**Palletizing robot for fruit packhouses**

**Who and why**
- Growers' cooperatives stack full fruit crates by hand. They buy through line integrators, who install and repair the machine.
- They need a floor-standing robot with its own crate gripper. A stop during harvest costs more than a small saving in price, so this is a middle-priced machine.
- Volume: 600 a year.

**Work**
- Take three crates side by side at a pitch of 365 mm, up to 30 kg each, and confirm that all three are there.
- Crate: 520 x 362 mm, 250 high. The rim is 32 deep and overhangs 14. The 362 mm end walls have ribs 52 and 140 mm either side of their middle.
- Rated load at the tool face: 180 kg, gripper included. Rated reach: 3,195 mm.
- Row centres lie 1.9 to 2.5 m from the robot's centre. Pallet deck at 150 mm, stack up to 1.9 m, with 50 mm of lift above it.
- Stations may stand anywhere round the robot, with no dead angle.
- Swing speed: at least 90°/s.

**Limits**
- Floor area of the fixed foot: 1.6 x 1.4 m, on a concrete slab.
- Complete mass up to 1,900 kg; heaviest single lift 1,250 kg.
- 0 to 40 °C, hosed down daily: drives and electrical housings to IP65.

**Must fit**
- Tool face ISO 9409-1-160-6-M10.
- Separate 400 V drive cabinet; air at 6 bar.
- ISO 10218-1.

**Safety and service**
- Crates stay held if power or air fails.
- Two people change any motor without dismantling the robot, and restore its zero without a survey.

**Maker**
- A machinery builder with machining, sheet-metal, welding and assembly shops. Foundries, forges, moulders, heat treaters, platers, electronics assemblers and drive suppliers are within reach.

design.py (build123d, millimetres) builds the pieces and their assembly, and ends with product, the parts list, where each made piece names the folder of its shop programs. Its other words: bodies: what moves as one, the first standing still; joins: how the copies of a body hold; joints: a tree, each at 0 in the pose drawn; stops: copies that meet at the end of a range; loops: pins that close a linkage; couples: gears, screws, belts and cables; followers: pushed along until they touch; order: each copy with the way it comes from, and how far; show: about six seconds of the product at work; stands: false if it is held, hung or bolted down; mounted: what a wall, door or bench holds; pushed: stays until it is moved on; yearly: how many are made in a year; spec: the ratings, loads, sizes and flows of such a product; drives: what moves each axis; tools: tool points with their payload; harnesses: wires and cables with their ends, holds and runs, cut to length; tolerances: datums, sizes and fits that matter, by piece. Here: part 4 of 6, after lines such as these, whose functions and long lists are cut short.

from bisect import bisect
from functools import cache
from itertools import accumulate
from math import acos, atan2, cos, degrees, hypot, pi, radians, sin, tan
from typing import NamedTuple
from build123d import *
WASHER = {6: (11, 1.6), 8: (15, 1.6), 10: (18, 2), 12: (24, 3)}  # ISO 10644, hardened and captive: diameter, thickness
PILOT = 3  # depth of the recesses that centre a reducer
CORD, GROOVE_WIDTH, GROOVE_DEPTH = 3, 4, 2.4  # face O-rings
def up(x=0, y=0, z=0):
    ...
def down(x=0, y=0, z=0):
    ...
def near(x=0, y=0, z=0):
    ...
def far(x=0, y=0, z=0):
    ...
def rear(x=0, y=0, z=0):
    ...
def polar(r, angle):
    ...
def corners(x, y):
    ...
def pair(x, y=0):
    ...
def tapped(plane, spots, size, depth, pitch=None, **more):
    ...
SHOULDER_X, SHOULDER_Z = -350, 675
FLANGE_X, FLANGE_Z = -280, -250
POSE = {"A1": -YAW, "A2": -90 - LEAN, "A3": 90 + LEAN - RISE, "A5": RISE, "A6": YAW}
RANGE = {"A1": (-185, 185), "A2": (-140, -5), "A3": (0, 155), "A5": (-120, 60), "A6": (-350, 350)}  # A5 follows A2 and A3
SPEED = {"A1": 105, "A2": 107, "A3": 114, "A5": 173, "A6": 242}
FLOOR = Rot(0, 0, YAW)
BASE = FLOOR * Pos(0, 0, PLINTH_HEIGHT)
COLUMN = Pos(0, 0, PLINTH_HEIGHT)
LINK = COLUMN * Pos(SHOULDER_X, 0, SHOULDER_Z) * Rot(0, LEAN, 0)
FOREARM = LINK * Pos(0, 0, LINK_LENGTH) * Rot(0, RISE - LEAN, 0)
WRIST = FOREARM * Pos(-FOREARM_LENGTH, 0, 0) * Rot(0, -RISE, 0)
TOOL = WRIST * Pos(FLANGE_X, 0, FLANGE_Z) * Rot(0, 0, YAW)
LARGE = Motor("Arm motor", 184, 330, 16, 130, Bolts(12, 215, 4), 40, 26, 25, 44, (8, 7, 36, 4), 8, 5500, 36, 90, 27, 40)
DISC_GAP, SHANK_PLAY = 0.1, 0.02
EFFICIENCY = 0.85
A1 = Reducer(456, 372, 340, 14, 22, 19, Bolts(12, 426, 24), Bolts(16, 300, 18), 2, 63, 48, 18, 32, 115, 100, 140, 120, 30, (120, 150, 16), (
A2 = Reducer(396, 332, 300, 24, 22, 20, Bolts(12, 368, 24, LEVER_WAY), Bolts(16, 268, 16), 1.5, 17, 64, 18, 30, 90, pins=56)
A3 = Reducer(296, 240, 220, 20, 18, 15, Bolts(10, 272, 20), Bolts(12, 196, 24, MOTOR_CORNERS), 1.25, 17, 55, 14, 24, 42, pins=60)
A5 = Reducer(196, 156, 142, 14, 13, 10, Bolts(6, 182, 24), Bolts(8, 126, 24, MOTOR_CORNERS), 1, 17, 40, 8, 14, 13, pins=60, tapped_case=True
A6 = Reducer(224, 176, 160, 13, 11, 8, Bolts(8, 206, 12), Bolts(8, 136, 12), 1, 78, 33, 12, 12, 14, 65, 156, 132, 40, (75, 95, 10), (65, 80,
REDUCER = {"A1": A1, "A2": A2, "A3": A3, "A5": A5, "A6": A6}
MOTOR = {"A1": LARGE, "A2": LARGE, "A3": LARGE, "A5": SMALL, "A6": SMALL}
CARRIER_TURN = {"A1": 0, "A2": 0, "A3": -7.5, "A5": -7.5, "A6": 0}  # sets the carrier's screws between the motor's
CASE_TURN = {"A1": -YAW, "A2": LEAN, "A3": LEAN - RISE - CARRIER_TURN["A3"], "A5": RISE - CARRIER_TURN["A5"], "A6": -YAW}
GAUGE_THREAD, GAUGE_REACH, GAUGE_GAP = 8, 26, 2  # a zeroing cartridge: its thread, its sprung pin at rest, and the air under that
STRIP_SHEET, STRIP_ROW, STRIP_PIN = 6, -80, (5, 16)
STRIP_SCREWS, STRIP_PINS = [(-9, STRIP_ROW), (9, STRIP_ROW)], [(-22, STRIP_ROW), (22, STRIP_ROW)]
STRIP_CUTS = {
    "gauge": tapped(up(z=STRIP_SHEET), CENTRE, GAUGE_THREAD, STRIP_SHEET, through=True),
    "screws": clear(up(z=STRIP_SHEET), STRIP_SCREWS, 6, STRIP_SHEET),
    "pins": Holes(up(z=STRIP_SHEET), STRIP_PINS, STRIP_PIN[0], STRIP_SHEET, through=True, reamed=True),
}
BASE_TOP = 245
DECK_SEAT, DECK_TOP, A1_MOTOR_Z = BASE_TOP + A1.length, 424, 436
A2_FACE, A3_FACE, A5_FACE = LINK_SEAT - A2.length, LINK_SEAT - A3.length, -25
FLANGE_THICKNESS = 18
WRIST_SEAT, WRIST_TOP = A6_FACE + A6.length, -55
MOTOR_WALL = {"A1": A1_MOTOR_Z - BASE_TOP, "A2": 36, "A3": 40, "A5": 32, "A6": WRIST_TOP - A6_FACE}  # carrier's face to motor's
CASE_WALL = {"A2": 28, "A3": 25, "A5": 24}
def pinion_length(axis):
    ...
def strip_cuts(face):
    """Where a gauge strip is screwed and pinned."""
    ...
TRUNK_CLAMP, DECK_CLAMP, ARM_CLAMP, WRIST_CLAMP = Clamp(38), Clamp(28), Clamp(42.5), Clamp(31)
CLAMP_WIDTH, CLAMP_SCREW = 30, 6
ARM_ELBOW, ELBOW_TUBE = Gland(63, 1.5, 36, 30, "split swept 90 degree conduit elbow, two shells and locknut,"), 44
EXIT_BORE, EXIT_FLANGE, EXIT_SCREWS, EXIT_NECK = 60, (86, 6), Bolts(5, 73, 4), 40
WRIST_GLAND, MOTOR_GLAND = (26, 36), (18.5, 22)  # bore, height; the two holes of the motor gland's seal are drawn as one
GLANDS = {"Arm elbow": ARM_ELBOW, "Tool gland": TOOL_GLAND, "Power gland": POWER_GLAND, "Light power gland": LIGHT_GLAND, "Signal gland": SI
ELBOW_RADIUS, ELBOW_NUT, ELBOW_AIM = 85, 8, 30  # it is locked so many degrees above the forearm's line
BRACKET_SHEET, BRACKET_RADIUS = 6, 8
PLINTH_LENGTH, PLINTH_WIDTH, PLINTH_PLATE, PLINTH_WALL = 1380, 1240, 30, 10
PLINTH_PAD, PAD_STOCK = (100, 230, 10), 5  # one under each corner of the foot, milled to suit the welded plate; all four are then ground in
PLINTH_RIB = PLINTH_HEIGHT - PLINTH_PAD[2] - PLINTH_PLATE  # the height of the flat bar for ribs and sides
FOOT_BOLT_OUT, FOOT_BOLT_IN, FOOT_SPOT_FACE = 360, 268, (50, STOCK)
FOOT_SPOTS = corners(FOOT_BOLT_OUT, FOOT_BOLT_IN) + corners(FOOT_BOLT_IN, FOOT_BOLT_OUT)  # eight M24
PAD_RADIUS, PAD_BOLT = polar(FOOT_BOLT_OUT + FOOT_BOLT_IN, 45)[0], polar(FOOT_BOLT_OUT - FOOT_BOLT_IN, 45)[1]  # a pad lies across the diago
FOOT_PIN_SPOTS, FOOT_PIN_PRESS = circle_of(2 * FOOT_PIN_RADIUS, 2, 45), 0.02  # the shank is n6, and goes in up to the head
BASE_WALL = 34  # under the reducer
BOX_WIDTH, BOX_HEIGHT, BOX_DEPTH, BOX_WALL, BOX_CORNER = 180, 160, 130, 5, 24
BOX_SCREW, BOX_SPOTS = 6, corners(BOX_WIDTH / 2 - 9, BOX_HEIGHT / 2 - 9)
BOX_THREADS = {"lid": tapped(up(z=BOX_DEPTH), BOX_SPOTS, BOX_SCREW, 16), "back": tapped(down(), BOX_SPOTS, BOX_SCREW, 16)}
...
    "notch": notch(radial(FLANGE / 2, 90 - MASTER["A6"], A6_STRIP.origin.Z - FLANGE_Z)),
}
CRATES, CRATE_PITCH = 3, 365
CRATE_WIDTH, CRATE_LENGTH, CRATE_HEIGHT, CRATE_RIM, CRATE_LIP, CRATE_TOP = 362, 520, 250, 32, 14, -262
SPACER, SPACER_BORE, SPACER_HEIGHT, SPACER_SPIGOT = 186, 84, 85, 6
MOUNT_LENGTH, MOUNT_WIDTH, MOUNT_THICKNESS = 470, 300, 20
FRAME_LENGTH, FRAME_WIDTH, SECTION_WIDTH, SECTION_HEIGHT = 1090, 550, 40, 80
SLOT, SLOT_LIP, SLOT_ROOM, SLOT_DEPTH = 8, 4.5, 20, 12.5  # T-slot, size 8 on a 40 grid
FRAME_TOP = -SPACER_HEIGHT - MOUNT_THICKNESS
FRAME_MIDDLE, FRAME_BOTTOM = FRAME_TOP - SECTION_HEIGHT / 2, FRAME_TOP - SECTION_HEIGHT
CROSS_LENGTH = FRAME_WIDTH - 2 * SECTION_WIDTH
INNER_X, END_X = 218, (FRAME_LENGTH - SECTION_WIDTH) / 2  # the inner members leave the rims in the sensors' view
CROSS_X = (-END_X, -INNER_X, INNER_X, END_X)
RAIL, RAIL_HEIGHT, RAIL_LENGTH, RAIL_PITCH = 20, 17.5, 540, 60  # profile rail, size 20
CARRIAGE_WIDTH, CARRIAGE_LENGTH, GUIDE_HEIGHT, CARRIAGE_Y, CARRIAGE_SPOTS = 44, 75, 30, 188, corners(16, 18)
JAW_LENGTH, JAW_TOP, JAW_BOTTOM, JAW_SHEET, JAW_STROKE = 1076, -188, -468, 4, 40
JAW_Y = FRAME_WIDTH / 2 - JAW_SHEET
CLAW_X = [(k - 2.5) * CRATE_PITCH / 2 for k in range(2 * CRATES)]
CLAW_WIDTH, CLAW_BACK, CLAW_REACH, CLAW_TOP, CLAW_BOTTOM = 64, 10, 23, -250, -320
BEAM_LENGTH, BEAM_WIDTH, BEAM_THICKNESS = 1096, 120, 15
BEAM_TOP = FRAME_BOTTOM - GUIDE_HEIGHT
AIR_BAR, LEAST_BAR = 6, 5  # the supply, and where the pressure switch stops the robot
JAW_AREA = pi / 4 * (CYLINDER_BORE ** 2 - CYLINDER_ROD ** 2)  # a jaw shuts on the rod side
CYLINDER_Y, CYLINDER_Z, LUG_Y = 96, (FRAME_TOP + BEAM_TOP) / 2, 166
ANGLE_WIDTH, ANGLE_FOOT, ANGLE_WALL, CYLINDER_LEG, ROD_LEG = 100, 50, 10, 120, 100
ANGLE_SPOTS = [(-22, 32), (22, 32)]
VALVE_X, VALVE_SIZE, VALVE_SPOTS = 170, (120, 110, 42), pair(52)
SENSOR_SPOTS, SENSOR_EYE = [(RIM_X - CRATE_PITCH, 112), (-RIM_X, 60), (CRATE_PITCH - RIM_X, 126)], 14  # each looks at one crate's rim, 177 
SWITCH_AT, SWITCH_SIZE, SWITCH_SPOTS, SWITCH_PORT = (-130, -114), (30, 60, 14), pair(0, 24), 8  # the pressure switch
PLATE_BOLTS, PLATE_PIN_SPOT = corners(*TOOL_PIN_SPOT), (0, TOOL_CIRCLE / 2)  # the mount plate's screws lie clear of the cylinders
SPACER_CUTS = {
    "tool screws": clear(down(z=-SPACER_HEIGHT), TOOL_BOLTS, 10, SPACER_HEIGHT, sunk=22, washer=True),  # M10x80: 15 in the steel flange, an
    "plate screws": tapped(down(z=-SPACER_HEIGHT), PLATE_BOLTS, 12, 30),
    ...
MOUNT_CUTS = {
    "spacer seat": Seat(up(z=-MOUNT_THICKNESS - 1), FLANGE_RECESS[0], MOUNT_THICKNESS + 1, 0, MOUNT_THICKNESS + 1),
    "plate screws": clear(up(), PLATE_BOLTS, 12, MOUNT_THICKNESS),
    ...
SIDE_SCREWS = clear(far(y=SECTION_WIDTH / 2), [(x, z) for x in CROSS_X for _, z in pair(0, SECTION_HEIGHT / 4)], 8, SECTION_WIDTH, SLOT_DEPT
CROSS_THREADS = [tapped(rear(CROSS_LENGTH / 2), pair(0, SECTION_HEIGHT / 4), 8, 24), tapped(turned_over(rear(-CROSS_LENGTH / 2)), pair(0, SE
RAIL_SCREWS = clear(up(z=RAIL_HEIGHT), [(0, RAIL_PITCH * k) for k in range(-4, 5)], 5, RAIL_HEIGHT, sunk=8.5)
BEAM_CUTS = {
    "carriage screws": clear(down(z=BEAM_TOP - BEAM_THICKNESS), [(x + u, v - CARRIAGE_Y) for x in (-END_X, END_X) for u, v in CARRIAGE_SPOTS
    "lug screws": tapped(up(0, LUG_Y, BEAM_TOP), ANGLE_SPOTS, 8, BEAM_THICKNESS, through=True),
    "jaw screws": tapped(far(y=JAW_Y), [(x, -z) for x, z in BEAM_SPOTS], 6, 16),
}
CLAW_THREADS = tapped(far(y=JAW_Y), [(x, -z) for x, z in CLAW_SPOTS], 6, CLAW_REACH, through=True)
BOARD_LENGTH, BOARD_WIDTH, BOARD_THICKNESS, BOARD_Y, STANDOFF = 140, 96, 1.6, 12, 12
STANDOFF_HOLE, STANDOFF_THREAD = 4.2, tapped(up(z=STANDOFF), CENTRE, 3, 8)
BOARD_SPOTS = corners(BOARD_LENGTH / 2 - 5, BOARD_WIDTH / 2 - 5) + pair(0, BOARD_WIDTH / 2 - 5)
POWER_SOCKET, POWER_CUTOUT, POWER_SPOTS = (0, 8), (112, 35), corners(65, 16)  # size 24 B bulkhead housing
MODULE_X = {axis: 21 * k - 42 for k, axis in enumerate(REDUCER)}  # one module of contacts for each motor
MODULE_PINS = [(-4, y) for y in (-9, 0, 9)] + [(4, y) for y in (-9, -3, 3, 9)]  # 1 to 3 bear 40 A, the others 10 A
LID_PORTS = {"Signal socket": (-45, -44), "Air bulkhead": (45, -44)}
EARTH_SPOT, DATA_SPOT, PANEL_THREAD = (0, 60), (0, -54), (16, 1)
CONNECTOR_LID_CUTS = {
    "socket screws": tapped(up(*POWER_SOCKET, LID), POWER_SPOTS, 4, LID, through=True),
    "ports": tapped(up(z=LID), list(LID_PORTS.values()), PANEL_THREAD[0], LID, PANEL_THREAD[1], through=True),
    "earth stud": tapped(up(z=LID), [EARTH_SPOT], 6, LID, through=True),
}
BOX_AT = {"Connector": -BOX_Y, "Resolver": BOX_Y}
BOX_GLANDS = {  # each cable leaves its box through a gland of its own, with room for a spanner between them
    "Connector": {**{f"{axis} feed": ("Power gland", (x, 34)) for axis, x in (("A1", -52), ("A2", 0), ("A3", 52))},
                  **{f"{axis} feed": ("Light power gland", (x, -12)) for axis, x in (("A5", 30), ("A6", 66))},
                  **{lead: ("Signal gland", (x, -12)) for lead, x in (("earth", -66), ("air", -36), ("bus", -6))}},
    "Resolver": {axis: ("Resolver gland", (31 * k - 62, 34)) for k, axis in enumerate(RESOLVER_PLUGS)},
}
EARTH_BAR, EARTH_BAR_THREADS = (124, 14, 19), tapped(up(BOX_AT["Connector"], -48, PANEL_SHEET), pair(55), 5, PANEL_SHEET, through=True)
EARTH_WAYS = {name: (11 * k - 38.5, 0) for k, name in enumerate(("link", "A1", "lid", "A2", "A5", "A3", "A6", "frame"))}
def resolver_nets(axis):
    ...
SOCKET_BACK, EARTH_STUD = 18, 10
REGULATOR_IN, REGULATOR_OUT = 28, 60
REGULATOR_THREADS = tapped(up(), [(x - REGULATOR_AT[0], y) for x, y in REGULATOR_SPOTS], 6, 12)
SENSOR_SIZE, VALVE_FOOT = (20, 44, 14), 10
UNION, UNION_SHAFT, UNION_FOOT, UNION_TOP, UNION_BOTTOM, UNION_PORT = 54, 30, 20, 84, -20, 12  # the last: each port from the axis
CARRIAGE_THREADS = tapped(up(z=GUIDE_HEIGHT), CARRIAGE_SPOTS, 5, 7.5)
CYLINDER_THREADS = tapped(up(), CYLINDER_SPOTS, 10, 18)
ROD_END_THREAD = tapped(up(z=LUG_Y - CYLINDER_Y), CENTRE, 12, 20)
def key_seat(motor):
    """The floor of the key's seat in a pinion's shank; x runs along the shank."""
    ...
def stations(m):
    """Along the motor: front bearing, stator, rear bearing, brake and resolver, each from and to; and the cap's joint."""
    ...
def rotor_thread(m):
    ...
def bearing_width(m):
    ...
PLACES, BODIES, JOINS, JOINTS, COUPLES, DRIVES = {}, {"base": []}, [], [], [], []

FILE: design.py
SCREW_LENGTHS = (6, 8, 10, 12, 16, 20, 25, 30, 35, 40, 45, 50, 55, 60, 65, 70, 80, 90, 100, 110, 120, 130, 140, 280)


def point(place, *at):
    return [round(v, 4) for v in (place * Pos(*at or (0, 0, 0))).position]


def way(place, *along):
    return [round(v, 8) for v in (place * Pos(*along or (0, 0, 1))).position - place.position]


def fit(piece, body, *places):
    """Enters copies of a piece, and gives their names."""
    known = PLACES.setdefault(piece, [])
    names = [f"{piece}-{len(known) + k + 1}" for k in range(len(places))]
    known += places
    BODIES.setdefault(body, []).extend(names)
    return names


def placed(piece, shape):
    return [shape.moved(place) for place in PLACES[piece]]


class Bench:
    """A list of steps, for the whole robot or for a group that is built aside."""

    def __init__(self, name=""):
        self.name, self.steps = name, []

    def put(self, copies, come=None, travel=80, onward=()):
        """onward: further straight moves on the way out."""
        way_in = {"path": [[travel * step for step in come], *onward]} if onward else {"from": come, "travel": travel}
        self.steps.append({"put": copies, **(way_in if come and self.steps else {})})
        return copies[0]

    def mount(self, piece, body, *places, come=(0, 0, 1), travel=80, join=(), onward=()):
        """Fits copies that come along one of their own directions."""
        copies = fit(piece, body, *places)
        JOINS.extend([copy, *join] for copy in copies if join)
        return self.put(copies, way(places[0], *come), travel, onward)

    def screw(self, body, frame, threads, grip, kind="Cap screw", travel=5, onward=()):
        """The longest stock screws that suit these tapped holes, through so much other metal."""
        washer = WASHER[threads.d][1] if kind == "Washer screw" else 0
        most = grip + washer + (min(threads.depth + 3, 2 * threads.d + 2) if threads.through else threads.depth - 1.5 * threads.pitch)
        length = max(n for n in SCREW_LENGTHS if n <= most)
        return self.mount(f"{kind} M{threads.d}x{length}", body, *[frame * p for p in threads.places(grip)], travel=length + travel, onward=onward)

    def seal(self, body, face, bore):
        return self.mount(f"O ring {bore}x{CORD}", body, face * Pos(0, 0, -GROOVE_DEPTH / 2))

    def take(self, group, come=None, travel=200, onward=()):
        self.steps.append({"group": group.name, "steps": group.steps})
        self.put(["@" + group.name], come, travel, onward)


def hinge(name, on, moves, place, along=(0, 0, 1), **more):
    JOINTS.append({"name": name, "type": "hinge", "on": on, "moves": moves, "at": point(place), "axis": way(place, *along), **more})


# For each axis: the reducer's place; the bodies of its carrier and of its case; the body that the axis moves; the motor's place
FACE = {"A1": BASE * Pos(0, 0, BASE_TOP), "A2": COLUMN * far(SHOULDER_X, A2_FACE, SHOULDER_Z).location,
        "A3": FOREARM * far(y=A3_FACE).location * Rot(0, 0, CARRIER_TURN["A3"]), "A5": WRIST * far(y=A5_FACE).location * Rot(0, 0, CARRIER_TURN["A5"]),
        "A6": TOOL * Pos(0, 0, FLANGE_THICKNESS)}
SIDES = {"A1": ("base", "column"), "A2": ("column", "link arm"), "A3": ("forearm", "link arm"), "A5": ("wrist", "forearm"), "A6": ("gripper", "wrist")}
MOVES = {"A1": "column", "A2": "link arm", "A3": "forearm", "A5": "wrist", "A6": "gripper"}
MOTOR_AT = {"A1": COLUMN * Plane((A1.motor_offset, 0, A1_MOTOR_Z), (1, 0, 0), (0, 0, -1)).location,
            "A2": COLUMN * Plane((SHOULDER_X, A2_FACE - MOTOR_WALL["A2"], SHOULDER_Z), (0, 0, -1), (0, 1, 0)).location,
            "A3": FOREARM * Plane((0, A3_FACE - MOTOR_WALL["A3"], 0), (-1, 0, 0), (0, 1, 0)).location,
            "A5": WRIST * Plane((0, A5_FACE - MOTOR_WALL["A5"], 0), (0, 0, 1), (0, 1, 0)).location,
            "A6": WRIST * Plane((FLANGE_X, -A6.motor_offset, WRIST_TOP), (1, 0, 0), (0, 0, -1)).location}


def reducer_unit(bench, axis, come=(0, 0, 1)):
    """A reducer as it comes from its maker, with its O-rings; the axis that it carries."""
    r, face, (carrier_body, case_body) = REDUCER[axis], FACE[axis], SIDES[axis]
    carrier = fit(f"{axis} carrier", carrier_body, face)
    case = fit(f"{axis} case", case_body, face * Rot(0, 0, CASE_TURN[axis]))
    parts = carrier + case + fit(f"{axis} main bearing", carrier_body, face * Pos(0, 0, r.discs_from - r.section), face * Pos(0, 0, r.discs_to))
    parts += fit(f"{axis} oil seal", case_body, face * Pos(0, 0, PILOT + 2))
    sense, case_moves = 1 if r.tube else -1, MOVES[axis] == case_body
    hinge(axis, carrier_body if case_moves else case_body, MOVES[axis], face, (0, 0, sense), range=[end - POSE[axis] for end in RANGE[axis]])
    cranks = [fit(f"{axis} crank", f"{axis} crank {k}", face * Pos(*spot))[0] for k, spot in enumerate(r.cranks, 1)]
    for k, spot in enumerate(r.cranks, 1):
        hinge(f"{axis} crank {k}", carrier_body, f"{axis} crank {k}", face * Pos(*spot, r.discs_from))
    for k, side in enumerate((1, -1), 1):
        name, middle = f"{axis} disc {k}", face * Pos(0, side * r.throw, (r.discs_from + r.discs_to - side * (r.disc + DISC_GAP)) / 2)
        parts += fit(f"{axis} disc", name, middle * Rot(90 - 90 * side, 0, 0))
        hinge(name, f"{axis} crank 1", name, middle * Pos(*r.cranks[0]))
        COUPLES.append({"follows": name, "drive": axis, "ratio": -r.pins * sense * (1 if case_moves else -1), "between": [parts[-1], (case if case_moves else carrier)[0]], "unit": True})
    # The motor drives the cranks, and they the discs; the couples run the other way, from the axis back to the rotor
    COUPLES.extend({"follows": f"{axis} crank {k}", "drive": f"{axis} disc 1", "ratio": -1, "between": [crank, f"{axis} disc-1"], "unit": True} for k, crank in enumerate(cranks, 1))
    if r.tube:
        name = f"{axis} centre gear"
        under_sun = face * Pos(0, 0, r.sun_z - r.centre_bearing[2])
        parts += fit(f"{axis} centre bearing inner", name, under_sun) + fit(f"{axis} centre bearing outer", carrier_body, under_sun)
        hinge(name, case_body, name, face * Pos(0, 0, r.bearing_z))
        COUPLES.append({"follows": name, "drive": f"{axis} crank 1", "ratio": -r.inner_ratio / r.pins, "between": [f"{name}-1", cranks[0]], "unit": True})
    bench.put(parts + cranks, way(face, *come), 150)
    bench.seal(case_body, face * Pos(0, 0, r.length), r.case_seal)
    if r.tube:
        bench.mount(f"{axis} cable tube", carrier_body, face, come=(0, 0, -1), travel=220, join=(carrier[0], "press"))
        # The centre gear comes loose. It lies on the anvil to take its upper bearing, and slides into mesh; the housing then slides over the oiled outer ring
        wheel, seat = Bench(f"{name} and bearing"), face * Pos(0, 0, r.bearing_z)
        wheel.mount(name, name, face)
        wheel.put(fit(f"{axis} gear bearing inner", name, seat) + fit(f"{axis} gear bearing outer", case_body, seat), way(face))
        JOINS.append([f"{axis} gear bearing inner-1", f"{name}-1", "press"])
        bench.take(wheel, way(face), 150)
        plugs(bench, case_body, PLACES[f"{axis} case"][0], r.drain)
    else:
        bench.seal(carrier_body, face * down().location, r.carrier_seal)


def reducer_group(bench, axis, come):
    group = Bench(f"{axis} reducer")
    reducer_unit(group, axis)
    bench.take(group, way(FACE[axis], *come), 150)


def motor_unit(bench, axis, frame, threads):
    """A motor gets its pinion on the bench, slides into mesh and is screwed down."""
    r, m, at, group = REDUCER[axis], MOTOR[axis], MOTOR_AT[axis], Bench(f"{axis} motor")
    body, turning = SIDES[axis][bool(r.tube)], f"{axis} rotor"
    front, _, back, brake, resolver, _ = stations(m)
    if r.tube:
        x, y, z = (FACE[axis].inverse() * at).position
        bearing = degrees(atan2(y, x))
        shaft = FACE[axis] * Pos(x, y, z) * Rot(0, 0, 180 + 180 / r.pinion + bearing * (1 + r.wheel / r.pinion)) * down().location
    else:
        shaft = FACE[axis] * Pos(0, 0, -MOTOR_WALL[axis])
    stator, rotor = fit(f"{m.name} stator", body, at), fit(f"{m.name} rotor", turning, shaft)
    group.put(fit(f"{m.name} housing", body, at) + fit(f"{m.name} cap", body, at) + stator + rotor
              + fit(f"{m.name} bearing", body, at * Pos(0, 0, front[0]), at * Pos(0, 0, back[1] - bearing_width(m)))
              + fit(f"{m.name} seal", body, at * Pos(0, 0, -5)) + fit(f"{m.name} brake", body, at * Pos(0, 0, brake[0]))
              + fit(f"{m.name} resolver", body, at * Pos(0, 0, resolver[0])))
    keyed, seat = Bench(f"{axis} pinion and key"), shaft * Pos(0, 0, m.nose - m.bore_depth)
    pinion = keyed.mount(f"{axis} pinion", turning, seat)
    keyed.mount(f"{m.name} key", turning, seat * key_seat(m).location, travel=40)
    group.take(keyed, way(at), 50)
    group.screw(turning, shaft, rotor_thread(m), pinion_length(axis))
    group.seal(body, at, m.seal)
    bench.take(group, way(at, 0, 0, -1), 250)
    bench.screw(body, frame, threads, m.flange, travel=m.length)
    hinge(turning, body, turning, at, (0, 0, -1 if r.tube else 1))
    mate, copy, teeth = (f"{axis} centre gear", f"{axis} centre gear-1", r.wheel) if r.tube else (f"{axis} crank 1", f"{axis} crank-1", r.spur)
    COUPLES.append({"follows": turning, "drive": mate, "ratio": -teeth / r.pinion, "between": [pinion, copy]})
    DRIVES.append({"joint": axis, "by": stator + rotor, "rated": round(m.stall * r.ratio * EFFICIENCY), "peak": round(m.peak * r.ratio * EFFICIENCY), "speed": SPEED[axis], "brake": True})


def plugs(bench, body, frame, holes):
    bench.mount("Oil plug", body, *[frame * p for p in holes.places()], travel=20)


def clamp(bench, piece, size, body, frame, threads):
    """A cable clamp and its two screws; gives the hold that the harness has there."""
    place = frame * threads.plane.location
    copy = bench.mount(piece, body, place, travel=20)
    bench.screw(body, frame, threads, size.height)
    return {"by": copy, "at": point(place, 0, 0, size.height / 2), "along": way(place, 0, 1, 0)}


def bolted_clamp(bench, piece, size, body, frame, holes, onward):
    """Where a casting stands before a clamp, its screws come from behind the bracket, into lock nuts."""
    place = frame * holes.plane.location
    copy = bench.mount(piece, body, place, travel=14, onward=onward)
    length = min(n for n in SCREW_LENGTHS if n >= BRACKET_SHEET + size.height + 8)
    bench.mount(f"Cap screw M{CLAMP_SCREW}x{length}", body, *[place * down(*spot, -BRACKET_SHEET).location for spot in size.spots], travel=length + 5, onward=onward)
    bench.mount("Lock nut", body, *[frame * p for p in holes.places(size.height)], travel=14, onward=onward)
    return {"by": copy, "at": point(place, 0, 0, size.height / 2), "along": way(place, 0, 1, 0)}


def gland(bench, piece, body, place):
    return {"by": bench.mount(piece, body, place, travel=20), "at": point(place, 0, 0, GLANDS[piece].height / 2), "along": way(place)}


def gauge(bench, body, frame, hole, cartridge="Gauge cartridge"):
    bench.mount(cartridge, body, frame * hole.places()[0], travel=GAUGE_REACH + 4)


def gauge_strip(bench, body, place, casting, **more):
    for piece, spot in zip(("Strip pin", "Strip diamond pin"), STRIP_PINS):
        bench.mount(piece, body, place * Pos(*spot, STRIP_SHEET - STRIP_PIN[1]), travel=20, join=(casting, "press"))
    bench.mount("Gauge strip", body, place, travel=20)
    bench.screw(body, place, strip_cuts(up())["strip screws"], STRIP_SHEET)
    gauge(bench, body, place, STRIP_CUTS["gauge"], **more)


def horn_buffer(bench, piece, body, frame, threads):
    bench.mount(piece, body, frame * threads.plane.location, travel=20)
    bench.screw(body, frame, threads, BUFFER_FOOT, travel=30)


def covers(bench, body, frame, windows, threads):
    bench.mount("Access cover", body, *[frame * threads.plane.location * Pos(x, -z) for x, z in windows], travel=3)
    bench.screw(body, frame, threads, COVER_SHEET, "Button screw")


# Screws are class 10.9, on degreased faces. They and the counterbalance's studs are set with thread locker.
ROBOT, HOLDS = Bench(), {}

# Plinth: two sides and four ribs, MAG fillet welded under the plate, and last four pads, stitch welded on it
plinth = Bench("plinth")
PLATE_AT = FLOOR * Pos(0, 0, PLINTH_RIB)
plinth.mount("Plinth plate", "base", PLATE_AT)
plinth.mount("Plinth rib", "base", *[FLOOR * Pos(side * x, 0) * Rot(0, 0, 90) for side in (-1, 1) for x in ((FOOT_BOLT_IN + FOOT_BOLT_OUT) / 2, (PLINTH_LENGTH - PLINTH_WALL) / 2)],
             come=(0, 0, -1), join=("Plinth plate-1", "weld"))
plinth.mount("Plinth side", "base", *[FLOOR * Pos(*spot) for spot in pair(0, (PLINTH_WIDTH - PLINTH_WALL) / 2)], come=(0, 0, -1), travel=200, join=("Plinth plate-1", "weld"))
plinth.mount("Plinth pad", "base", *[BASE * Rot(0, 0, 45 + 90 * k) * Pos(PAD_RADIUS, 0, -PLINTH_PAD[2]) for k in range(4)], join=("Plinth plate-1", "weld"))
ROBOT.take(plinth)
for piece, spot, pad in zip(("Foot pin", "Diamond pin"), FOOT_PIN_SPOTS, (1, 3)):
    ROBOT.mount(piece, "base", BASE * Pos(*spot) * Rot(0, 0, 45), join=(f"Plinth pad-{pad}", "press"))

# The arm is built and cabled on a stand, with its base open below. A1: the reducer is screwed under the column, and the base under its carrier
arm = Bench("arm")
reducer_unit(arm, "A1")
arm.mount("Column", "column", COLUMN, travel=200)
arm.screw("column", COLUMN, COLUMN_CUTS["A1 case screws"], 3 * A1.case_bolts.size)
arm.mount("A1 tube seal", "column", COLUMN * down(z=DECK_TOP).location, come=(0, 0, -1), travel=30, join=("Column-1", "press"))
arm.mount("Stop pin", "column", COLUMN * STOP_PIN_SEAT.location, join=("Column-1", "press"))
foot, SLIDER_AT = Bench("base"), BASE * TROUGH.offset(-TROUGH_PLAY).location
foot.mount("Base", "base", BASE)
foot.mount("Crush block", "base", *[SLIDER_AT * Pos(*spot, -SLIDER[2]) for spot in pair(0, (TROUGH_LENGTH - CRUSH_BLOCK) / 2)], join=("Base-1", "press"))
foot.mount("A1 buffer", "base", *[SLIDER_AT * Pos(*spot, -SLIDER[2]) for spot in pair(0, (TROUGH_LENGTH - A1_BUFFER) / 2 - CRUSH_BLOCK)], join=("Base-1", "press"))
foot.mount("Trailing stop", "trailing stop", SLIDER_AT)
foot.mount("Stop cover", "base", BASE * TROUGH.location)
foot.screw("base", BASE, BASE_CUTS["cover screws"], STOP_COVER - STOP_COVER_CUTS["screws"].sink[1])
arm.take(foot, [0, 0, -1])
arm.screw("base", FACE["A1"], A1.carrier_holes, BASE_WALL)
gauge_strip(arm, "base", BASE * A1_STRIP.location, "Base-1", cartridge="Flat gauge cartridge")
JOINTS.append({"name": "trailing stop", "type": "slide", "on": "base", "moves": "trailing stop", "at": point(SLIDER_AT), "axis": way(BASE, 0, 1, 0), "range": [-SLIDER_TRAVEL, SLIDER_TRAVEL]})
arm.mount("Earth stud", "base", BASE * BASE_EARTH.location, travel=20)
plugs(arm, "column", COLUMN, COLUMN_CUTS["A1 oil plugs"])
DRIVER_AT, LOOP_PLATE_AT = COLUMN * Pos(0, TRUNK_BRACKET_Y, DRIVER_Z) * Rot(0, 0, 180), COLUMN * CABLE_EAR.location
TRUNK_BRACKET_AT = COLUMN * Pos(0, TRUNK_BRACKET_Y, CLAMP_POST.origin.Z)
arm.mount("Trunk bracket", "column", TRUNK_BRACKET_AT)
arm.screw("column", COLUMN, COLUMN_CUTS["post screws"], BRACKET_SHEET)
arm.mount("Loop plate", "column", LOOP_PLATE_AT)
arm.screw("column", COLUMN, COLUMN_CUTS["ear screws"], BRACKET_SHEET)
gauge(arm, "column", COLUMN, COLUMN_GAUGE)
horn_buffer(arm, "A2 buffer", "column", COLUMN, BACK_BUFFER_SCREWS)
motor_unit(arm, "A1", COLUMN, COLUMN_CUTS["A1 motor screws"])

# A2: the link arm gets both its reducers on the bench
link = Bench("link arm")
link.mount("Link arm", "link arm", LINK)
for k, piece in enumerate(("Hub pin", "Hub diamond pin")):
    link.mount(piece, "link arm", *[LINK * LINK_CUTS[f"{axis} dowels"].places(-HUB_PIN[1] / 2)[k] * Rot(0, 0, 90) for axis in LINK_HUBS], join=("Link arm-1", "press"))
for axis in LINK_HUBS:
    reducer_group(link, axis, (0, 0, -1))
    link.screw("link arm", LINK, LINK_CUTS[f"{axis} case screws"], 3 * REDUCER[axis].case_bolts.size, travel=REDUCER[axis].length)
    link.mount("Hub plug", "link arm", *[LINK * p for p in LINK_CUTS[f"{axis} oil plugs"].places()], travel=20)
horn_buffer(link, "A2 buffer", "link arm", LINK, LINK_CUTS["A2 buffer screws"])
horn_buffer(link, "A3 back buffer", "link arm", LINK, LINK_CUTS["A3 back buffer screws"])
link.mount("A3 buffer", "link arm", LINK * LINK_CUTS["A3 buffer screws"].plane.location)
link.screw("link arm", LINK, LINK_CUTS["A3 buffer screws"], A3_BUFFER_HEIGHT / 2)
link.mount("Earth stud", "link arm", LINK * LINK_EARTH.location)
covers(link, "link arm", LINK, LINK_WINDOWS, LINK_CUTS["cover screws"])
arm.take(link, [0, 1, 0], 60)
arm.screw("column", FACE["A2"], A2.carrier_holes, MOTOR_WALL["A2"])
motor_unit(arm, "A2", COLUMN, COLUMN_CUTS["A2 motor screws"])

# A3
forearm = Bench("forearm")
forearm.mount("Forearm", "forearm", FOREARM)
forearm.mount("Core plug", "forearm", FOREARM * FOREARM_CUTS["plug bore"].plane.location, join=("Forearm-1", "press"))
for k, side in enumerate((near, far)):
    forearm.mount("Blanking plug", "forearm", *[FOREARM * side(x, y[k], -z).offset(-BLANKING_PLUG).location for (x, z), y in zip(FOREARM_TOOLING.spots, BLANKING_Y)], join=("Forearm-1", "press"))
forearm.mount("Cable pipe", "forearm", FOREARM * PIPE_SEAT.location)
forearm.screw("forearm", FOREARM, FOREARM_CUTS["pipe screws"], PIPE_FLANGE[1])
arm.take(forearm, [0, -1, 0], 350)
arm.screw("forearm", FACE["A3"], A3.carrier_holes, MOTOR_WALL["A3"] - FOREARM_CUTS["A3 carrier screws"].sink[1], "Washer screw")  # they hold 17.6 kN m by friction
gauge(arm, "forearm", FOREARM, FOREARM_GAUGE)
motor_unit(arm, "A3", FOREARM, FOREARM_CUTS["A3 motor screws"])

# The wrist is built on the bench with A6, and hung on the forearm by the A5 reducer
wrist = Bench("wrist")
reducer_unit(wrist, "A6")
wrist.mount("Wrist frame", "wrist", WRIST, travel=200)
wrist.screw("wrist", WRIST, WRIST_CUTS["A6 case screws"], 3 * A6.case_bolts.size)
wrist.mount("A6 tube seal", "wrist", WRIST * down(FLANGE_X, 0, WRIST_TOP).location, come=(0, 0, -1), join=("Wrist frame-1", "press"))
wrist.mount("Tool flange", "gripper", TOOL, come=(0, 0, -1))
wrist.screw("gripper", FACE["A6"], A6.carrier_holes, FLANGE_THICKNESS - FLANGE_CUTS["carrier screws"].sink[1])
plugs(wrist, "wrist", WRIST, WRIST_CUTS["A6 oil plugs"])
gauge_strip(wrist, "wrist", WRIST * A6_STRIP.location, "Wrist frame-1")
gauge(wrist, "wrist", WRIST, WRIST_CUTS["gauge"])
reducer_group(wrist, "A5", (0, 0, 1))
wrist.screw("wrist", FACE["A5"], A5.carrier_holes, MOTOR_WALL["A5"] - WRIST_CUTS["A5 carrier screws"].sink[1], "Washer screw")
WRIST_BRACKET_AT, NOSE_AT = WRIST * WRIST_CUTS["bracket screws"].plane.location, WRIST * NOSE_SEAT.location
wrist.mount("Wrist bracket", "wrist", WRIST_BRACKET_AT)
wrist.screw("wrist", WRIST, WRIST_CUTS["bracket screws"], BRACKET_SHEET)
wrist.mount("Nose plate", "wrist", NOSE_AT)
wrist.screw("wrist", WRIST, WRIST_CUTS["nose screws"], BRACKET_SHEET)
REGULATOR, UNION_AT = NOSE_AT * Pos(*REGULATOR_AT), WRIST * WRIST_CUTS["union screws"].plane.location
UNION_ROTOR_AT = UNION_AT * Rot(0, 0, POSE["A6"])
wrist.mount("Filter regulator", "wrist", REGULATOR, come=(0, 0, -1))
wrist.screw("wrist", REGULATOR, REGULATOR_THREADS, BRACKET_SHEET)
wrist.put(fit("Union housing", "wrist", UNION_AT) + fit("Union rotor", "gripper", UNION_ROTOR_AT), [0, 0, 1])
wrist.screw("wrist", WRIST, WRIST_CUTS["union screws"], UNION_FOOT)
motor_unit(wrist, "A5", WRIST, WRIST_CUTS["A5 motor screws"])
motor_unit(wrist, "A6", WRIST, WRIST_CUTS["A6 motor screws"])
arm.take(wrist, [0, -1, 0])
arm.screw("forearm", PLACES["A5 case"][0], A5.case_holes, CASE_WALL["A5"], "Washer screw")
plugs(arm, "forearm", FOREARM, FOREARM_CUTS["A5 oil plugs"])

# Counterbalance: the rod side holds oil at 100 to 141 bar (162 in a fast move), which pulls with 38 to 53 kN, 6.6 kN m at full reach; 0.29 l is in reserve
# Its three M27x2 threads are tightened to 480 N m, which clamps each with 89 kN against the greatest pull of 61
PIVOT_AT, LEVER_AT = COLUMN * PIVOT_SEAT.location, LINK * LEVER_SEAT.location
SPAN = LEVER_AT.position - PIVOT_AT.position
BALANCER = Plane(point(PIVOT_AT, 0, 0, BALANCER_Y - BOSS_Y), Vector(0, 1, 0).cross(SPAN), SPAN).location
HEAD_AT, ROD_AT = BALANCER * Pos(0, 0, HEAD_FROM), BALANCER * Pos(0, 0, SPAN.length - EYE_REACH - ROD_LENGTH)
balancer, piston, bottom = Bench("counterbalance"), Bench("piston and rod"), Bench("bottom")
SPIGOT_RING = sum(SPIGOT_GROOVE[1:]) / 2
balancer.mount("Balancer head", "balancer", HEAD_AT)
balancer.mount("Rod bush", "balancer", HEAD_AT * HEAD_CUTS["bush seat"].plane.location, join=("Balancer head-1", "press"))
balancer.mount("Rod seal", "balancer", HEAD_AT * HEAD_CUTS["seal seat"].plane.location, join=("Balancer head-1", "press"))
balancer.mount("Rod wiper", "balancer", HEAD_AT * HEAD_CUTS["wiper seat"].plane.location, join=("Balancer head-1", "press"))
balancer.mount("O ring 75x3", "balancer", HEAD_AT * Pos(0, 0, -SPIGOT_RING), come=(0, 0, -1))
piston.mount("Balancer piston", "balancer rod", ROD_AT * Pos(0, 0, -STUD))
piston.mount("O ring 39.5x3", "balancer rod", ROD_AT * Pos(0, 0, ROD_SOCKET / 2))
piston.mount("Piston seal", "balancer rod", ROD_AT * Pos(0, 0, PISTON_GROOVES[1][1] - STUD), come=(0, 0, -1), join=("Balancer piston-1", "press"))  # stretched onto its groove
for (_, z, _), side in zip(PISTON_GROOVES[::2], (-1, 1)):
    piston.mount("Guide band", "balancer rod", ROD_AT * Pos(0, 0, z - STUD), come=(0, 0, side), join=("Balancer piston-1", "snap"))
piston.mount("Balancer rod", "balancer rod", ROD_AT)
balancer.take(piston, way(BALANCER, 0, 0, -1), 250)
balancer.mount("Balancer barrel", "balancer", BALANCER * Pos(0, 0, BARREL_FROM), come=(0, 0, -1), travel=250)
BOTTOM_AT = BALANCER * Pos(0, 0, EYE_REACH)
bottom.mount("Balancer bottom", "balancer", BOTTOM_AT)
bottom.mount("O ring 75x3", "balancer", BOTTOM_AT * Pos(0, 0, BOTTOM_THICKNESS + SPIGOT_RING))
bottom.mount("Breather", "balancer", BOTTOM_AT * BOTTOM_CUTS["breather"].places()[0])
bottom.mount("Eye pin", "balancer", BOTTOM_AT * Pos(*EYE_PIN_SPOT, -EYE_PIN[1] / 2), come=(0, 0, -1), join=("Balancer bottom-1", "press"))
REAR_EYE = bottom.mount("Balancer eye", "balancer", BALANCER * Plane((0, 0, 0), (0, 0, 1), (0, 1, 0)).location, come=(-1, 0, 0))
bottom.mount("Eye screw", "balancer", BOTTOM_AT * Pos(0, 0, EYE_SCREW_GRIP))
balancer.take(bottom, way(BALANCER, 0, 0, -1))
balancer.screw("balancer", HEAD_AT, HEAD_CUTS["tie screws"], BARREL_LENGTH + BOTTOM_THICKNESS)
ROD_EYE = balancer.mount("Balancer eye", "balancer rod", BALANCER * Plane((0, 0, SPAN.length), (0, 0, -1), (0, 1, 0)).location, come=(-1, 0, 0))
for body, pin_body, pin, eye in (("balancer", "column", PIVOT_AT, REAR_EYE), ("balancer rod", "link arm", LEVER_AT, ROD_EYE)):
    rings = fit("Eye bearing inner", pin_body, pin * Pos(0, 0, PIN_SHOULDER)) + fit("Eye bearing outer", body, pin * Pos(0, 0, PIN_SHOULDER))
    balancer.put(rings, [0, 1, 0])
    JOINS.append([rings[1], eye, "press"])
    balancer.mount("Circlip", body, pin * Pos(0, 0, PIN_END), join=(eye, "snap"))
    arm.mount("Balancer pin", pin_body, pin, join=(f"{pin_body.capitalize()}-1", "press"))
for piece, port in {"Accumulator": HEAD_CUTS["accumulator ports"], **HEAD_PORTS}.items():
    balancer.mount(f"Bonded seal M{port.d}", "balancer", *[HEAD_AT * p for p in port.places()], travel=20)
    balancer.mount(piece, "balancer", *[HEAD_AT * p for p in port.places(PORT_SEAL)], travel=20)
arm.take(balancer, [0, 1, 0])
for body, pin in (("column", PIVOT_AT), ("link arm", LEVER_AT)):
    arm.mount("Pin retainer", body, pin * Pos(0, 0, PIN_END))
    arm.screw(body, pin, pin_seat_cuts(up(), 0)["pin screw"], PIN_DEPTH + PIN_END + PIN_WASHER)
hinge("balancer swing", "column", "balancer", BALANCER, (0, 1, 0))
RETRACTED = PIVOT_DISTANCE - LEVER - SPAN.length - 5
ROD_TRAVEL = [RETRACTED, RETRACTED + BARREL_LENGTH - 2 * SPIGOT - PISTON_LENGTH]
JOINTS.append({"name": "balancer stroke", "type": "slide", "on": "balancer", "moves": "balancer rod", "at": point(HEAD_AT), "axis": way(BALANCER), "range": ROD_TRAVEL})

# The cable set is made up and tested on the bench, with all its plugs, its conduits, both boxes and the gland plate. There each gland is tightened for good.
# The set goes in through the base's window, up the A1 tube and through the open forearm, branch by branch, and comes out the same way for service.
GLAND_PLATE_AT, interface, LID_AT, lids = BASE * BASE_BOX_FACE.plane.location, Bench("interface"), {}, {}
interface.mount("Gland plate", "base", GLAND_PLATE_AT)
CLAMP_ARM_PLACE = GLAND_PLATE_AT * far(*CLAMP_ARM_AT).location
interface.mount("Clamp arm", "base", CLAMP_ARM_PLACE, come=(0, 1, 0), join=("Gland plate-1", "weld"))

for number, (box, x) in enumerate(BOX_AT.items(), 1):
    name, shell, gap = f"{box} lid", Bench(f"{box.lower()} box"), GASKET_STOP[2]
    seat = GLAND_PLATE_AT * Pos(x, 0, PANEL_SHEET + gap)
    shell.mount("Junction box", "base", seat)
    for threads in BOX_THREADS.values():  # the gaskets are self-adhesive
        face = seat * threads.plane.location
        shell.mount("Box gasket", "base", face * Pos(0, 0, (gap - GASKET) / 2), join=(f"Junction box-{number}", "glue"))
        shell.mount("Gasket stop", "base", *[face * Pos(*spot) for spot in BOX_SPOTS])
    interface.take(shell, way(seat))
    interface.screw("base", seat, BOX_THREADS["back"], PANEL_SHEET + gap)
    for lead, (piece, (u, v)) in BOX_GLANDS[box].items():
        HOLDS[f"{lead} gland"] = gland(interface, piece, "base", GLAND_PLATE_AT * down(x + u, v).location)
    LID_AT[name], lids[name] = seat * Pos(0, 0, BOX_DEPTH + gap), Bench(name.lower())
    lids[name].mount(name, "base", LID_AT[name])
EARTH_BAR_AT = GLAND_PLATE_AT * EARTH_BAR_THREADS.plane.location
interface.mount("Earth bar", "base", EARTH_BAR_AT, travel=BOX_DEPTH)
interface.screw("base", GLAND_PLATE_AT, EARTH_BAR_THREADS, EARTH_BAR[2])
HOLDS["base"] = clamp(interface, "Trunk clamp", TRUNK_CLAMP, "base", CLAMP_ARM_PLACE, CLAMP_ARM_THREADS)
arm.take(interface, way(GLAND_PLATE_AT), 300)
arm.screw("base", BASE, BASE_SIDE_HOLES["plate screws"], PANEL_SHEET)

# The driver is clamped to the trunk where its coil hangs out under the base, and goes up the A1 tube beside it
driver = Bench("driver")
driver.mount("Trunk driver", "column", DRIVER_AT)
driver.mount("Coil drum", "column", DRIVER_AT, travel=DRIVER[2])
driver.screw("column", DRIVER_AT, DRIVER_CUTS["drum screws"], DRUM_HEIGHT, "Washer screw")
HOLDS["driver"] = clamp(driver, "Trunk clamp", TRUNK_CLAMP, "column", DRIVER_AT, DRIVER_CUTS["lower clamp"])
arm.take(driver, [0, -1, 0], 20, [[0, 0, -DRIVER[2] - 40]])
OVER_THE_CHEEK = [[0, 0, 420], [0, -600, 0]]
arm.screw("column", DRIVER_AT, DRIVER_CUTS["screws"], BRACKET_SHEET, onward=OVER_THE_CHEEK)

# Then the other split clamps, the glands and the elbow close round the set, and the covers and the tray go on
HOLDS["column"] = bolted_clamp(arm, "Trunk clamp", TRUNK_CLAMP, "column", DRIVER_AT, DRIVER_CUTS["upper clamp"], OVER_THE_CHEEK)
HOLDS["deck"] = clamp(arm, "Deck clamp", DECK_CLAMP, "column", LOOP_PLATE_AT, DECK_THREADS)
HOLDS["shoulder"] = clamp(arm, "Arm clamp", ARM_CLAMP, "column", LOOP_PLATE_AT, LOOP_THREADS)
GROMMET_AT = COLUMN * GROMMET_SEAT.location
HOLDS["grommet"] = {"by": arm.mount("Grommet", "column", GROMMET_AT, come=(0, 0, -1), travel=35, join=("Column-1", "press")),
                    "at": point(GROMMET_AT, 0, 0, GROMMET[2] / 2), "along": way(GROMMET_AT)}
for number, (x, z) in enumerate(LINK_CLAMPS, 1):
    HOLDS[f"link {number}"] = clamp(arm, "Arm clamp", ARM_CLAMP, "link arm", LINK, LINK_CUTS["clamp screws"]._replace(plane=far(x, LINK_PAD_Y, z), spots=ARM_CLAMP.spots))
ELBOW_AT = FOREARM * PIPE_SEAT.offset(PIPE_LENGTH).location * Rot(0, 0, -ELBOW_AIM)
HOLDS["pipe"] = {"by": arm.mount("Arm elbow", "forearm", ELBOW_AT), "at": point(ELBOW_AT, ELBOW_RADIUS + ARM_ELBOW.height / 2, 0, ELBOW_NUT + ELBOW_RADIUS), "along": way(ELBOW_AT, 1, 0, 0)}
for name, which, (_, height) in (("forearm", "wrist", WRIST_GLAND), ("elbow", "motor", MOTOR_GLAND)):
    place = FOREARM * EXITS[which][0].location
    HOLDS[name] = {"by": arm.mount(f"{which.capitalize()} gland", "forearm", place, travel=20), "at": point(place, 0, 0, height / 2), "along": way(place)}
    arm.screw("forearm", FOREARM, FOREARM_CUTS[f"{which} gland screws"], EXIT_FLANGE[1])
HOLDS["wrist"] = bolted_clamp(arm, "Wrist clamp", WRIST_CLAMP, "wrist", WRIST_BRACKET_AT, WRIST_BRACKET_CUTS["clamp screws"], [[0, 0, 250]])
covers(arm, "forearm", FOREARM, FOREARM_WINDOWS, FOREARM_CUTS["cover screws"])
arm.mount("Coil tray", "base", BASE * BASE_CUTS["tray screws"].plane.location)
arm.screw("base", BASE, BASE_CUTS["tray screws"], TRAY_SHEET, "Button screw")

# The lids hang on service loops, and lift 60 without loosening a gland
PANEL, lid = LID_AT["Connector lid"] * Pos(0, 0, LID), lids["Connector lid"]
lid.mount("Power socket", "base", PANEL * Pos(*POWER_SOCKET))
lid.screw("base", LID_AT["Connector lid"], CONNECTOR_LID_CUTS["socket screws"], 4)
for piece, spot in (*LID_PORTS.items(), ("Earth stud", EARTH_SPOT)):
    lid.mount(piece, "base", PANEL * Pos(*spot))
DATA_SOCKET, lid = LID_AT["Resolver lid"] * Pos(*DATA_SPOT, LID), lids["Resolver lid"]
BOARD_AT = LID_AT["Resolver lid"] * down(0, BOARD_Y, LID - STANDOFF).location
lid.mount("Data socket", "base", DATA_SOCKET)
lid.mount("Standoff", "base", *[BOARD_AT * Pos(*spot, -STANDOFF) for spot in BOARD_SPOTS], come=(0, 0, -1), join=("Resolver lid-1", "press"))  # clinched by a head that isn't drawn
lid.mount("Resolver board", "base", BOARD_AT)
lid.screw("base", BOARD_AT, STANDOFF_THREAD._replace(plane=up(), spots=BOARD_SPOTS), BOARD_THICKNESS)
for name, lid in lids.items():
    arm.take(lid, way(LID_AT[name]))
    arm.screw("base", LID_AT[name] * Pos(0, 0, -BOX_DEPTH - gap), BOX_THREADS["lid"], LID + gap)

# The finished arm is set on the plinth
ROBOT.take(arm, [0, 0, 1])
for x, y in corners(1, 1):  # the bolts are brought in under the column, corner by corner
    holes = BASE_CUTS["foot bolts"]._replace(spots=[(u, v) for u, v in FOOT_SPOTS if u * x > 0 and v * y > 0])
    for piece, lift in (("Foot washer", 0), ("Foot bolt", 4)):
        ROBOT.steps.append({"put": fit(piece, "base", *[BASE * p for p in holes.places(lift)]), "path": [[0, 0, 110], way(BASE, 400 * x, 400 * y, 0)]})

# Gripper
gripper, MOUNT_AT = Bench("gripper"), TOOL * Pos(0, 0, -SPACER_HEIGHT)
gripper.mount("Mount plate", "gripper", MOUNT_AT)
for number, x in enumerate(sorted(CROSS_X, key=abs), 1):
    member, inner = Bench(f"cross member {number}"), abs(x) == INNER_X
    member.mount("Cross member", "gripper", TOOL * Pos(x, 0, FRAME_MIDDLE) * Rot(0, 0, 90))
    if inner:
        nuts = tapped(up(x, 0, FRAME_TOP - SLOT_LIP), [(0, y) for u, y in MOUNT_CUTS["frame screws"].spots if u == x], 6, 4, through=True)
    else:
        nuts = tapped(down(x, 0, FRAME_BOTTOM + SLOT_LIP), RAIL_SCREWS.spots[1:-1], 5, 4, through=True)
    member.mount(f"Slot nut M{nuts.d}", "gripper", *[TOOL * p * Rot(0, 0, 90) for p in nuts.places()], come=(1, 0, 0), travel=CROSS_LENGTH)
    if not inner:
        rail = TOOL * down(x, 0, FRAME_BOTTOM).location
        member.mount("Rail", "gripper", rail)
        member.screw("gripper", TOOL, nuts, SLOT_LIP + RAIL_HEIGHT - RAIL_SCREWS.sink[1])
        for jaw, side in ((1, -1), (2, 1)):
            member.mount("Carriage", f"jaw {jaw}", rail * Pos(0, side * CARRIAGE_Y), come=(0, side, 0), travel=130)
    gripper.take(member, [0, 0, -1])
    if inner:
        gripper.screw("gripper", TOOL, nuts, SLOT_LIP + MOUNT_THICKNESS - MOUNT_CUTS["frame screws"].sink[1])
JAW_AT, CYLINDER_AT = {1: TOOL, 2: TOOL * Rot(0, 0, 180)}, {}
for jaw, at in JAW_AT.items():
    body, drive, plate_and_claws = f"jaw {jaw}", Bench(f"cylinder {jaw}"), Bench(f"jaw plate {jaw}")
    hanger = at * Pos(0, CYLINDER_Y, FRAME_TOP) * Rot(0, 180, 0)
    CYLINDER_AT[jaw] = cylinder = at * far(0, CYLINDER_Y, CYLINDER_Z).location * Rot(0, 0, 180 * (jaw - 1))
    drive.mount("Cylinder angle", "gripper", hanger)
    unit = fit("Air cylinder", "gripper", cylinder) + fit("Cylinder rod", body, cylinder)
    drive.put(unit, way(cylinder, 0, 0, -1))
    drive.screw("gripper", cylinder, CYLINDER_THREADS, ANGLE_WALL)
    gripper.take(drive, [0, 0, -1])
    gripper.screw("gripper", hanger, MOUNT_CUTS["angle screws"]._replace(spots=ANGLE_SPOTS), ANGLE_WALL, travel=120)
    beam = Bench(f"jaw beam {jaw}")
    beam.mount("Jaw beam", body, at)
    beam.mount("Rod angle", body, at * Pos(0, LUG_Y, BEAM_TOP))
    beam.screw(body, at, BEAM_CUTS["lug screws"], ANGLE_WALL)
    gripper.take(beam, [0, 0, -1])
    for x in (-END_X, END_X):
        gripper.screw(body, at * down(x, CARRIAGE_Y, FRAME_BOTTOM).location, CARRIAGE_THREADS, BEAM_THICKNESS)
    gripper.screw(body, cylinder, ROD_END_THREAD, ANGLE_WALL)
    side = at * Pos(0, (FRAME_WIDTH - SECTION_WIDTH) / 2, FRAME_MIDDLE)
    gripper.mount("Side member", "gripper", side, come=(0, 1, 0))
    gripper.screw("gripper", side, CROSS_THREADS[0]._replace(plane=far(y=-SECTION_WIDTH / 2), spots=SIDE_SCREWS.spots), SECTION_WIDTH - SIDE_SCREWS.sink[1], "Washer screw")
    plate_and_claws.mount("Jaw plate", body, at * near(y=JAW_Y + JAW_SHEET).location)
    plate_and_claws.mount("Claw", body, *[at * Pos(x, 0) for x in CLAW_X], come=(0, -1, 0))
    plate_and_claws.screw(body, at, CLAW_THREADS._replace(spots=[(x + u, z) for x in CLAW_X for u, z in CLAW_THREADS.spots], depth=CLAW_BACK - 3), JAW_SHEET, "Button screw")
    gripper.take(plate_and_claws, way(at, 0, 1, 0))
    gripper.screw(body, at, BEAM_CUTS["jaw screws"], JAW_SHEET, "Button screw")
    JOINTS.append({"name": body, "type": "slide", "on": "gripper", "moves": body, "at": point(cylinder), "axis": way(cylinder), "range": [0, JAW_STROKE]})
    # 2,360 N at the least pressure. The full load presses on a jaw with 1,350 N in the fastest swing, and with 2,130 N as A1 brakes at peak torque
    DRIVES.append({"joint": body, "by": unit, "rated": round(JAW_AREA * LEAST_BAR / 10), "peak": round(JAW_AREA * AIR_BAR / 10), "speed": 200})
VALVE_AT = MOUNT_AT * Pos(VALVE_X, 0)
gripper.mount("Valve terminal", "gripper", VALVE_AT)
gripper.screw("gripper", MOUNT_AT, MOUNT_CUTS["valve screws"], VALVE_FOOT)
gripper.mount("Pressure switch", "gripper", MOUNT_AT * Pos(*SWITCH_AT))
gripper.screw("gripper", MOUNT_AT, MOUNT_CUTS["switch screws"], SWITCH_SIZE[2])
gripper.mount("Crate sensor", "gripper", *[MOUNT_AT * Pos(*spot) for spot in SENSOR_SPOTS])
gripper.screw("gripper", MOUNT_AT, MOUNT_CUTS["sensor screws"], SENSOR_SIZE[2])
spacer = Bench("spacer")
spacer.mount("Flange spacer", "gripper", TOOL)
spacer.mount("Tool pin", "gripper", TOOL * Pos(*TOOL_PIN_SPOT, -TOOL_PIN[1] / 2), join=("Flange spacer-1", "press"))
spacer.mount("Tool pin", "gripper", MOUNT_AT * Pos(*PLATE_PIN_SPOT, -TOOL_PIN[1] / 2), come=(0, 0, -1), join=("Flange spacer-1", "press"))
HOLDS["spacer"] = gland(spacer, "Tool gland", "gripper", TOOL * SPACER_CUTS["gland"].plane.location)
ROBOT.take(spacer, [0, 0, -1], 40)
ROBOT.screw("gripper", TOOL, FLANGE_CUTS["tool screws"], SPACER_HEIGHT - SPACER_CUTS["tool screws"].sink[1], "Washer screw")
ROBOT.take(gripper, [0, 0, -1], 40)
ROBOT.screw("gripper", TOOL, SPACER_CUTS["plate screws"], MOUNT_THICKNESS, "Washer screw")
ROBOT.mount("Crate", "crates", *[TOOL * Pos((k - 1) * CRATE_PITCH, 0, CRATE_TOP) for k in range(CRATES)], come=(0, 0, -1), travel=300)
JOINTS.append({"name": "crates", "type": "slide", "on": "gripper", "moves": "crates", "at": point(TOOL, 0, 0, CRATE_TOP), "axis": [0, 0, -1], "range": [0, 300],
               "loose": True, "after": {"jaw 1": JAW_STROKE, "jaw 2": JAW_STROKE}})
ROBOT.steps[-1]["aside"] = {copy: [JAW_STROKE * v for v in way(at, 0, 1, 0)] for jaw, at in JAW_AT.items() for copy in BODIES[f"jaw {jaw}"]}

#
# The cabinet is left out. Its stop circuit slows the axes, drops the brakes and takes the torque off the amplifiers.
#   400 V from five servo amplifiers: Power socket, 23 A (58 for a second) to each arm motor on 6 mm2, 7.6 A (19) to each wrist motor on 1.5 mm2,
#     each in a sheathed and screened cable, whose screen ends in an EMC gland and in the motor's plug. These are the stall currents;
#     with TPE cores for 90 C, 6 mm2 bears 44 A x 0.91 (40 C) x 0.6 (five cables together) = 24 A
#   Earth: from the cabinet to the base's stud and to the Power socket's frame. 10 mm2 joins the base's stud, the connector lid's, that frame and the link arm's stud
#     to the Earth bar; from there a core runs to each motor, and earths the casting that it sits on
#   24 V from the brake outputs: Power socket, 1.2 A to each arm brake and 0.7 A to each wrist brake, on 0.5 mm2
#   24 V 0.5 A and RS-485: the B-coded Data socket to J6 of the Resolver board; J1 to J5 serve the resolvers and thermistors by screened cables,
#     whose screens end all round in EMC glands and in the motors' plugs, and by a drain wire on the board's chassis net
#   24 V 0.5 A and IO-Link: the A-coded Signal socket, by screened cable through the rotary union's slip rings, to the Valve terminal, whose eight inputs read
#     both ends of both jaws, three crate sensors and the Pressure switch; the controller lifts and swings only while that is closed
#   Air at 6 bar: Air bulkhead, Filter regulator, rotary union, Valve terminal, Pressure switch, both ends of both cylinders


def end(copy, by, place, **more):
    return {"on": copy, "by": by, "at": point(place), "out": way(place), "row": way(place, 1, 0, 0), **more}


def breakout(place, at, along):
    return {"at": point(place, *at), "along": way(place, *along)}


def led(place, *points):
    return [point(place, *at) for at in points]


def conduit(bore, *via):
    return {"via": list(via), "cover": f"conduit {bore}"}


def braided(*via, dressed=False):
    return {"via": list(via), "cover": "braid", "dressed": dressed}


def hose(start, to):
    return {"kind": "blue PU hose 6x4", "d": 6, "from": start, "to": to}


def tool_bus(start, to):
    cores = (("TOOL_24V", "brown"), ("VALVE_24V", "white"), ("TOOL_0V", "blue"), ("IO_LINK", "black"), ("VALVE_0V", "grey"))
    return {"kind": "5x0.25 screened robot cable", "d": 5.7, "from": start, "to": to, "cores": [[net, str(pin), str(pin), colour, 0.5] for pin, (net, colour) in enumerate(cores, 1)]}


def single(name, start, to, cable, *route):
    return {"name": name, "ends": {"a": start, "b": to}, "runs": [["a", *route, "b"]], "cables": [{**cable, "from": "a", "to": "b"}]}


def earth_way(name):
    return end("Earth bar-1", "ferrule", EARTH_BAR_AT * Pos(*EARTH_WAYS[name], EARTH_BAR[2]))


def bond(name, start, to, *route, **more):
    return {"name": name, "ends": {"a": start, "b": to}, "runs": [["a", *route, "b"]], "wires": [["PE", "a.1", "b.1", EARTH_WIRE]], **more}


BACK, EARTH_WIRE = down(z=-SOCKET_BACK).location, "10 mm2 green-yellow flex 600 V"
CONNECTOR_BOX, JACKET_END = GLAND_PLATE_AT * Pos(BOX_AT["Connector"], 0, PANEL_SHEET), 16  # from there the motor cables' cores run singly, in a service loop
ends = {"link earth": end("Earth stud-2", "ring M6", LINK * Plane(LINK_EARTH.offset(EARTH_STUD).origin, (0, 1, 0), (-1, 0, -0.5)).location),
        **{f"{name} way": earth_way(name) for name in ("link", *MOTOR)},
        "bus": end("Signal socket-1", "solder", PANEL * Pos(*LID_PORTS["Signal socket"]) * BACK, pitch=2, keyed="A-coded"),
        "air": end("Air bulkhead-1", "fitting", PANEL * Pos(*LID_PORTS["Air bulkhead"]) * BACK),
        "union": end("Union housing-1", "M12 5", UNION_AT * Pos(UNION_PORT, 0, UNION_TOP)),
        "regulator": end("Filter regulator-1", "fitting", REGULATOR * rear(REGULATOR_NECK / 2, 0, REGULATOR_IN).location)}
wires = [["PE", "link way.1", "link earth.1", EARTH_WIRE]]
cables = [hose("air", "regulator"), tool_bus("bus", "union")]

for k, (axis, m) in enumerate(MOTOR.items()):
    number, (size, across, amps, brake_amps) = list(MOTOR.values())[:k + 1].count(m), (6, 13.9, 23, 1.2) if m is LARGE else (1.5, 8.5, 7.6, 0.7)
    module = PANEL * Pos(POWER_SOCKET[0] + MODULE_X[axis], POWER_SOCKET[1]) * BACK
    ends[f"{axis} feed"] = end("Power socket-1", "ferrule", module, pins={str(pin): point(module, *spot, 0) for pin, spot in enumerate(MODULE_PINS[:5], 1)})
    u, v = BOX_GLANDS["Connector"][f"{axis} feed"][1]
    ends[f"{axis} strip"] = {"by": "strip", **breakout(CONNECTOR_BOX, (u, v, JACKET_END), (0, 0, 1))}
    ends[f"{axis} power"] = end(f"{m.name} housing-{number}", f"M{m.power_plug} 6", MOTOR_AT[axis] * m.socket("power").location)
    ends[f"{axis} resolver"] = end(f"{m.name} cap-{number}", "M23 12", MOTOR_AT[axis] * m.socket("resolver").location)
    ends[f"{axis} input"] = {"board": "Resolver board-1", "ref": f"J{k + 1}", "keyed": "numbered sleeves", "fitted_in_place": True}
    leads = [(f"{axis}_U", "black", size, amps, "feed.1"), (f"{axis}_V", "brown", size, amps, "feed.2"), ("PE", "green-yellow", size, 0, "way.1"),
             (f"{axis}_BRAKE", "red", 0.5, brake_amps, "feed.4"), ("BRAKE_0V", "blue", 0.5, brake_amps, "feed.5"), (f"{axis}_W", "grey", size, amps, "feed.3")]
    cables.append({"kind": f"4x{size}+2x0.5 screened robot cable 600 V", "d": across, "from": f"{axis} strip", "to": f"{axis} power",
                   "cores": [[net, str(pin), str(pin), f"{colour} {mm2} mm2", load] for pin, (net, colour, mm2, load, _) in enumerate(leads, 1)]})
    wires += [[net, f"{axis} {to}", f"{axis} strip.{pin}", f"{mm2} mm2 {colour} flex 600 V", load] for pin, (net, colour, mm2, load, to) in enumerate(leads, 1)]
    cores = zip(resolver_nets(axis), ("white", "brown", "green", "yellow", "grey", "pink", "blue", "red", "black"))
    cables.append({"kind": "8x0.14+1x0.14 screened twisted-pair robot cable with drain wire", "d": 5.4, "from": f"{axis} input", "to": f"{axis} resolver",
                   "cores": [[net, str(pin), str(pin), colour, 0.05] for pin, (net, colour) in enumerate(cores, 1)]})

# A1 twists no cable. From the fixed clamp to the driver's the trunk lies on the tray like a clock spring, 2.4 m long, and only bends:
# over the whole range it winds from 1.2 to 2.2 turns, and the drum keeps it from pulling tight
A1_COIL = [(*polar(r, angle), z) for angle, r, z in ((60, 280, 88), (100, 298, 50), (140, 305, 26), (180, 303, 26), (220, 297, 26), (260, 288, 26), (300, 276, 26), (340, 262, 26),
                                                       (380, 248, 26), (420, 234, 26), (460, 220, 26), (500, 208, 28), (540, 196, 36))]
ARM_HARNESS = {
    "name": "Arm", "after": "@interface", "ends": ends, "wires": wires, "cables": cables,
    "holds": {**{name: hold for name, hold in HOLDS.items() if name != "spacer"},
              "cheek": breakout(COLUMN, (-150, -265, 520), (-1, -0.1, 0.2)), "inside": breakout(FOREARM * PIPE_SEAT.location, (0, 0, -25), (0, 0, -1)),
              "hanging": breakout(FOREARM, (-250, -216, -10), (-0.45, -0.05, -1)),
              "waist": {"tie": "Trunk driver-1", **breakout(COLUMN, (12, 9, 200), (-0.2, 0, 1))}},
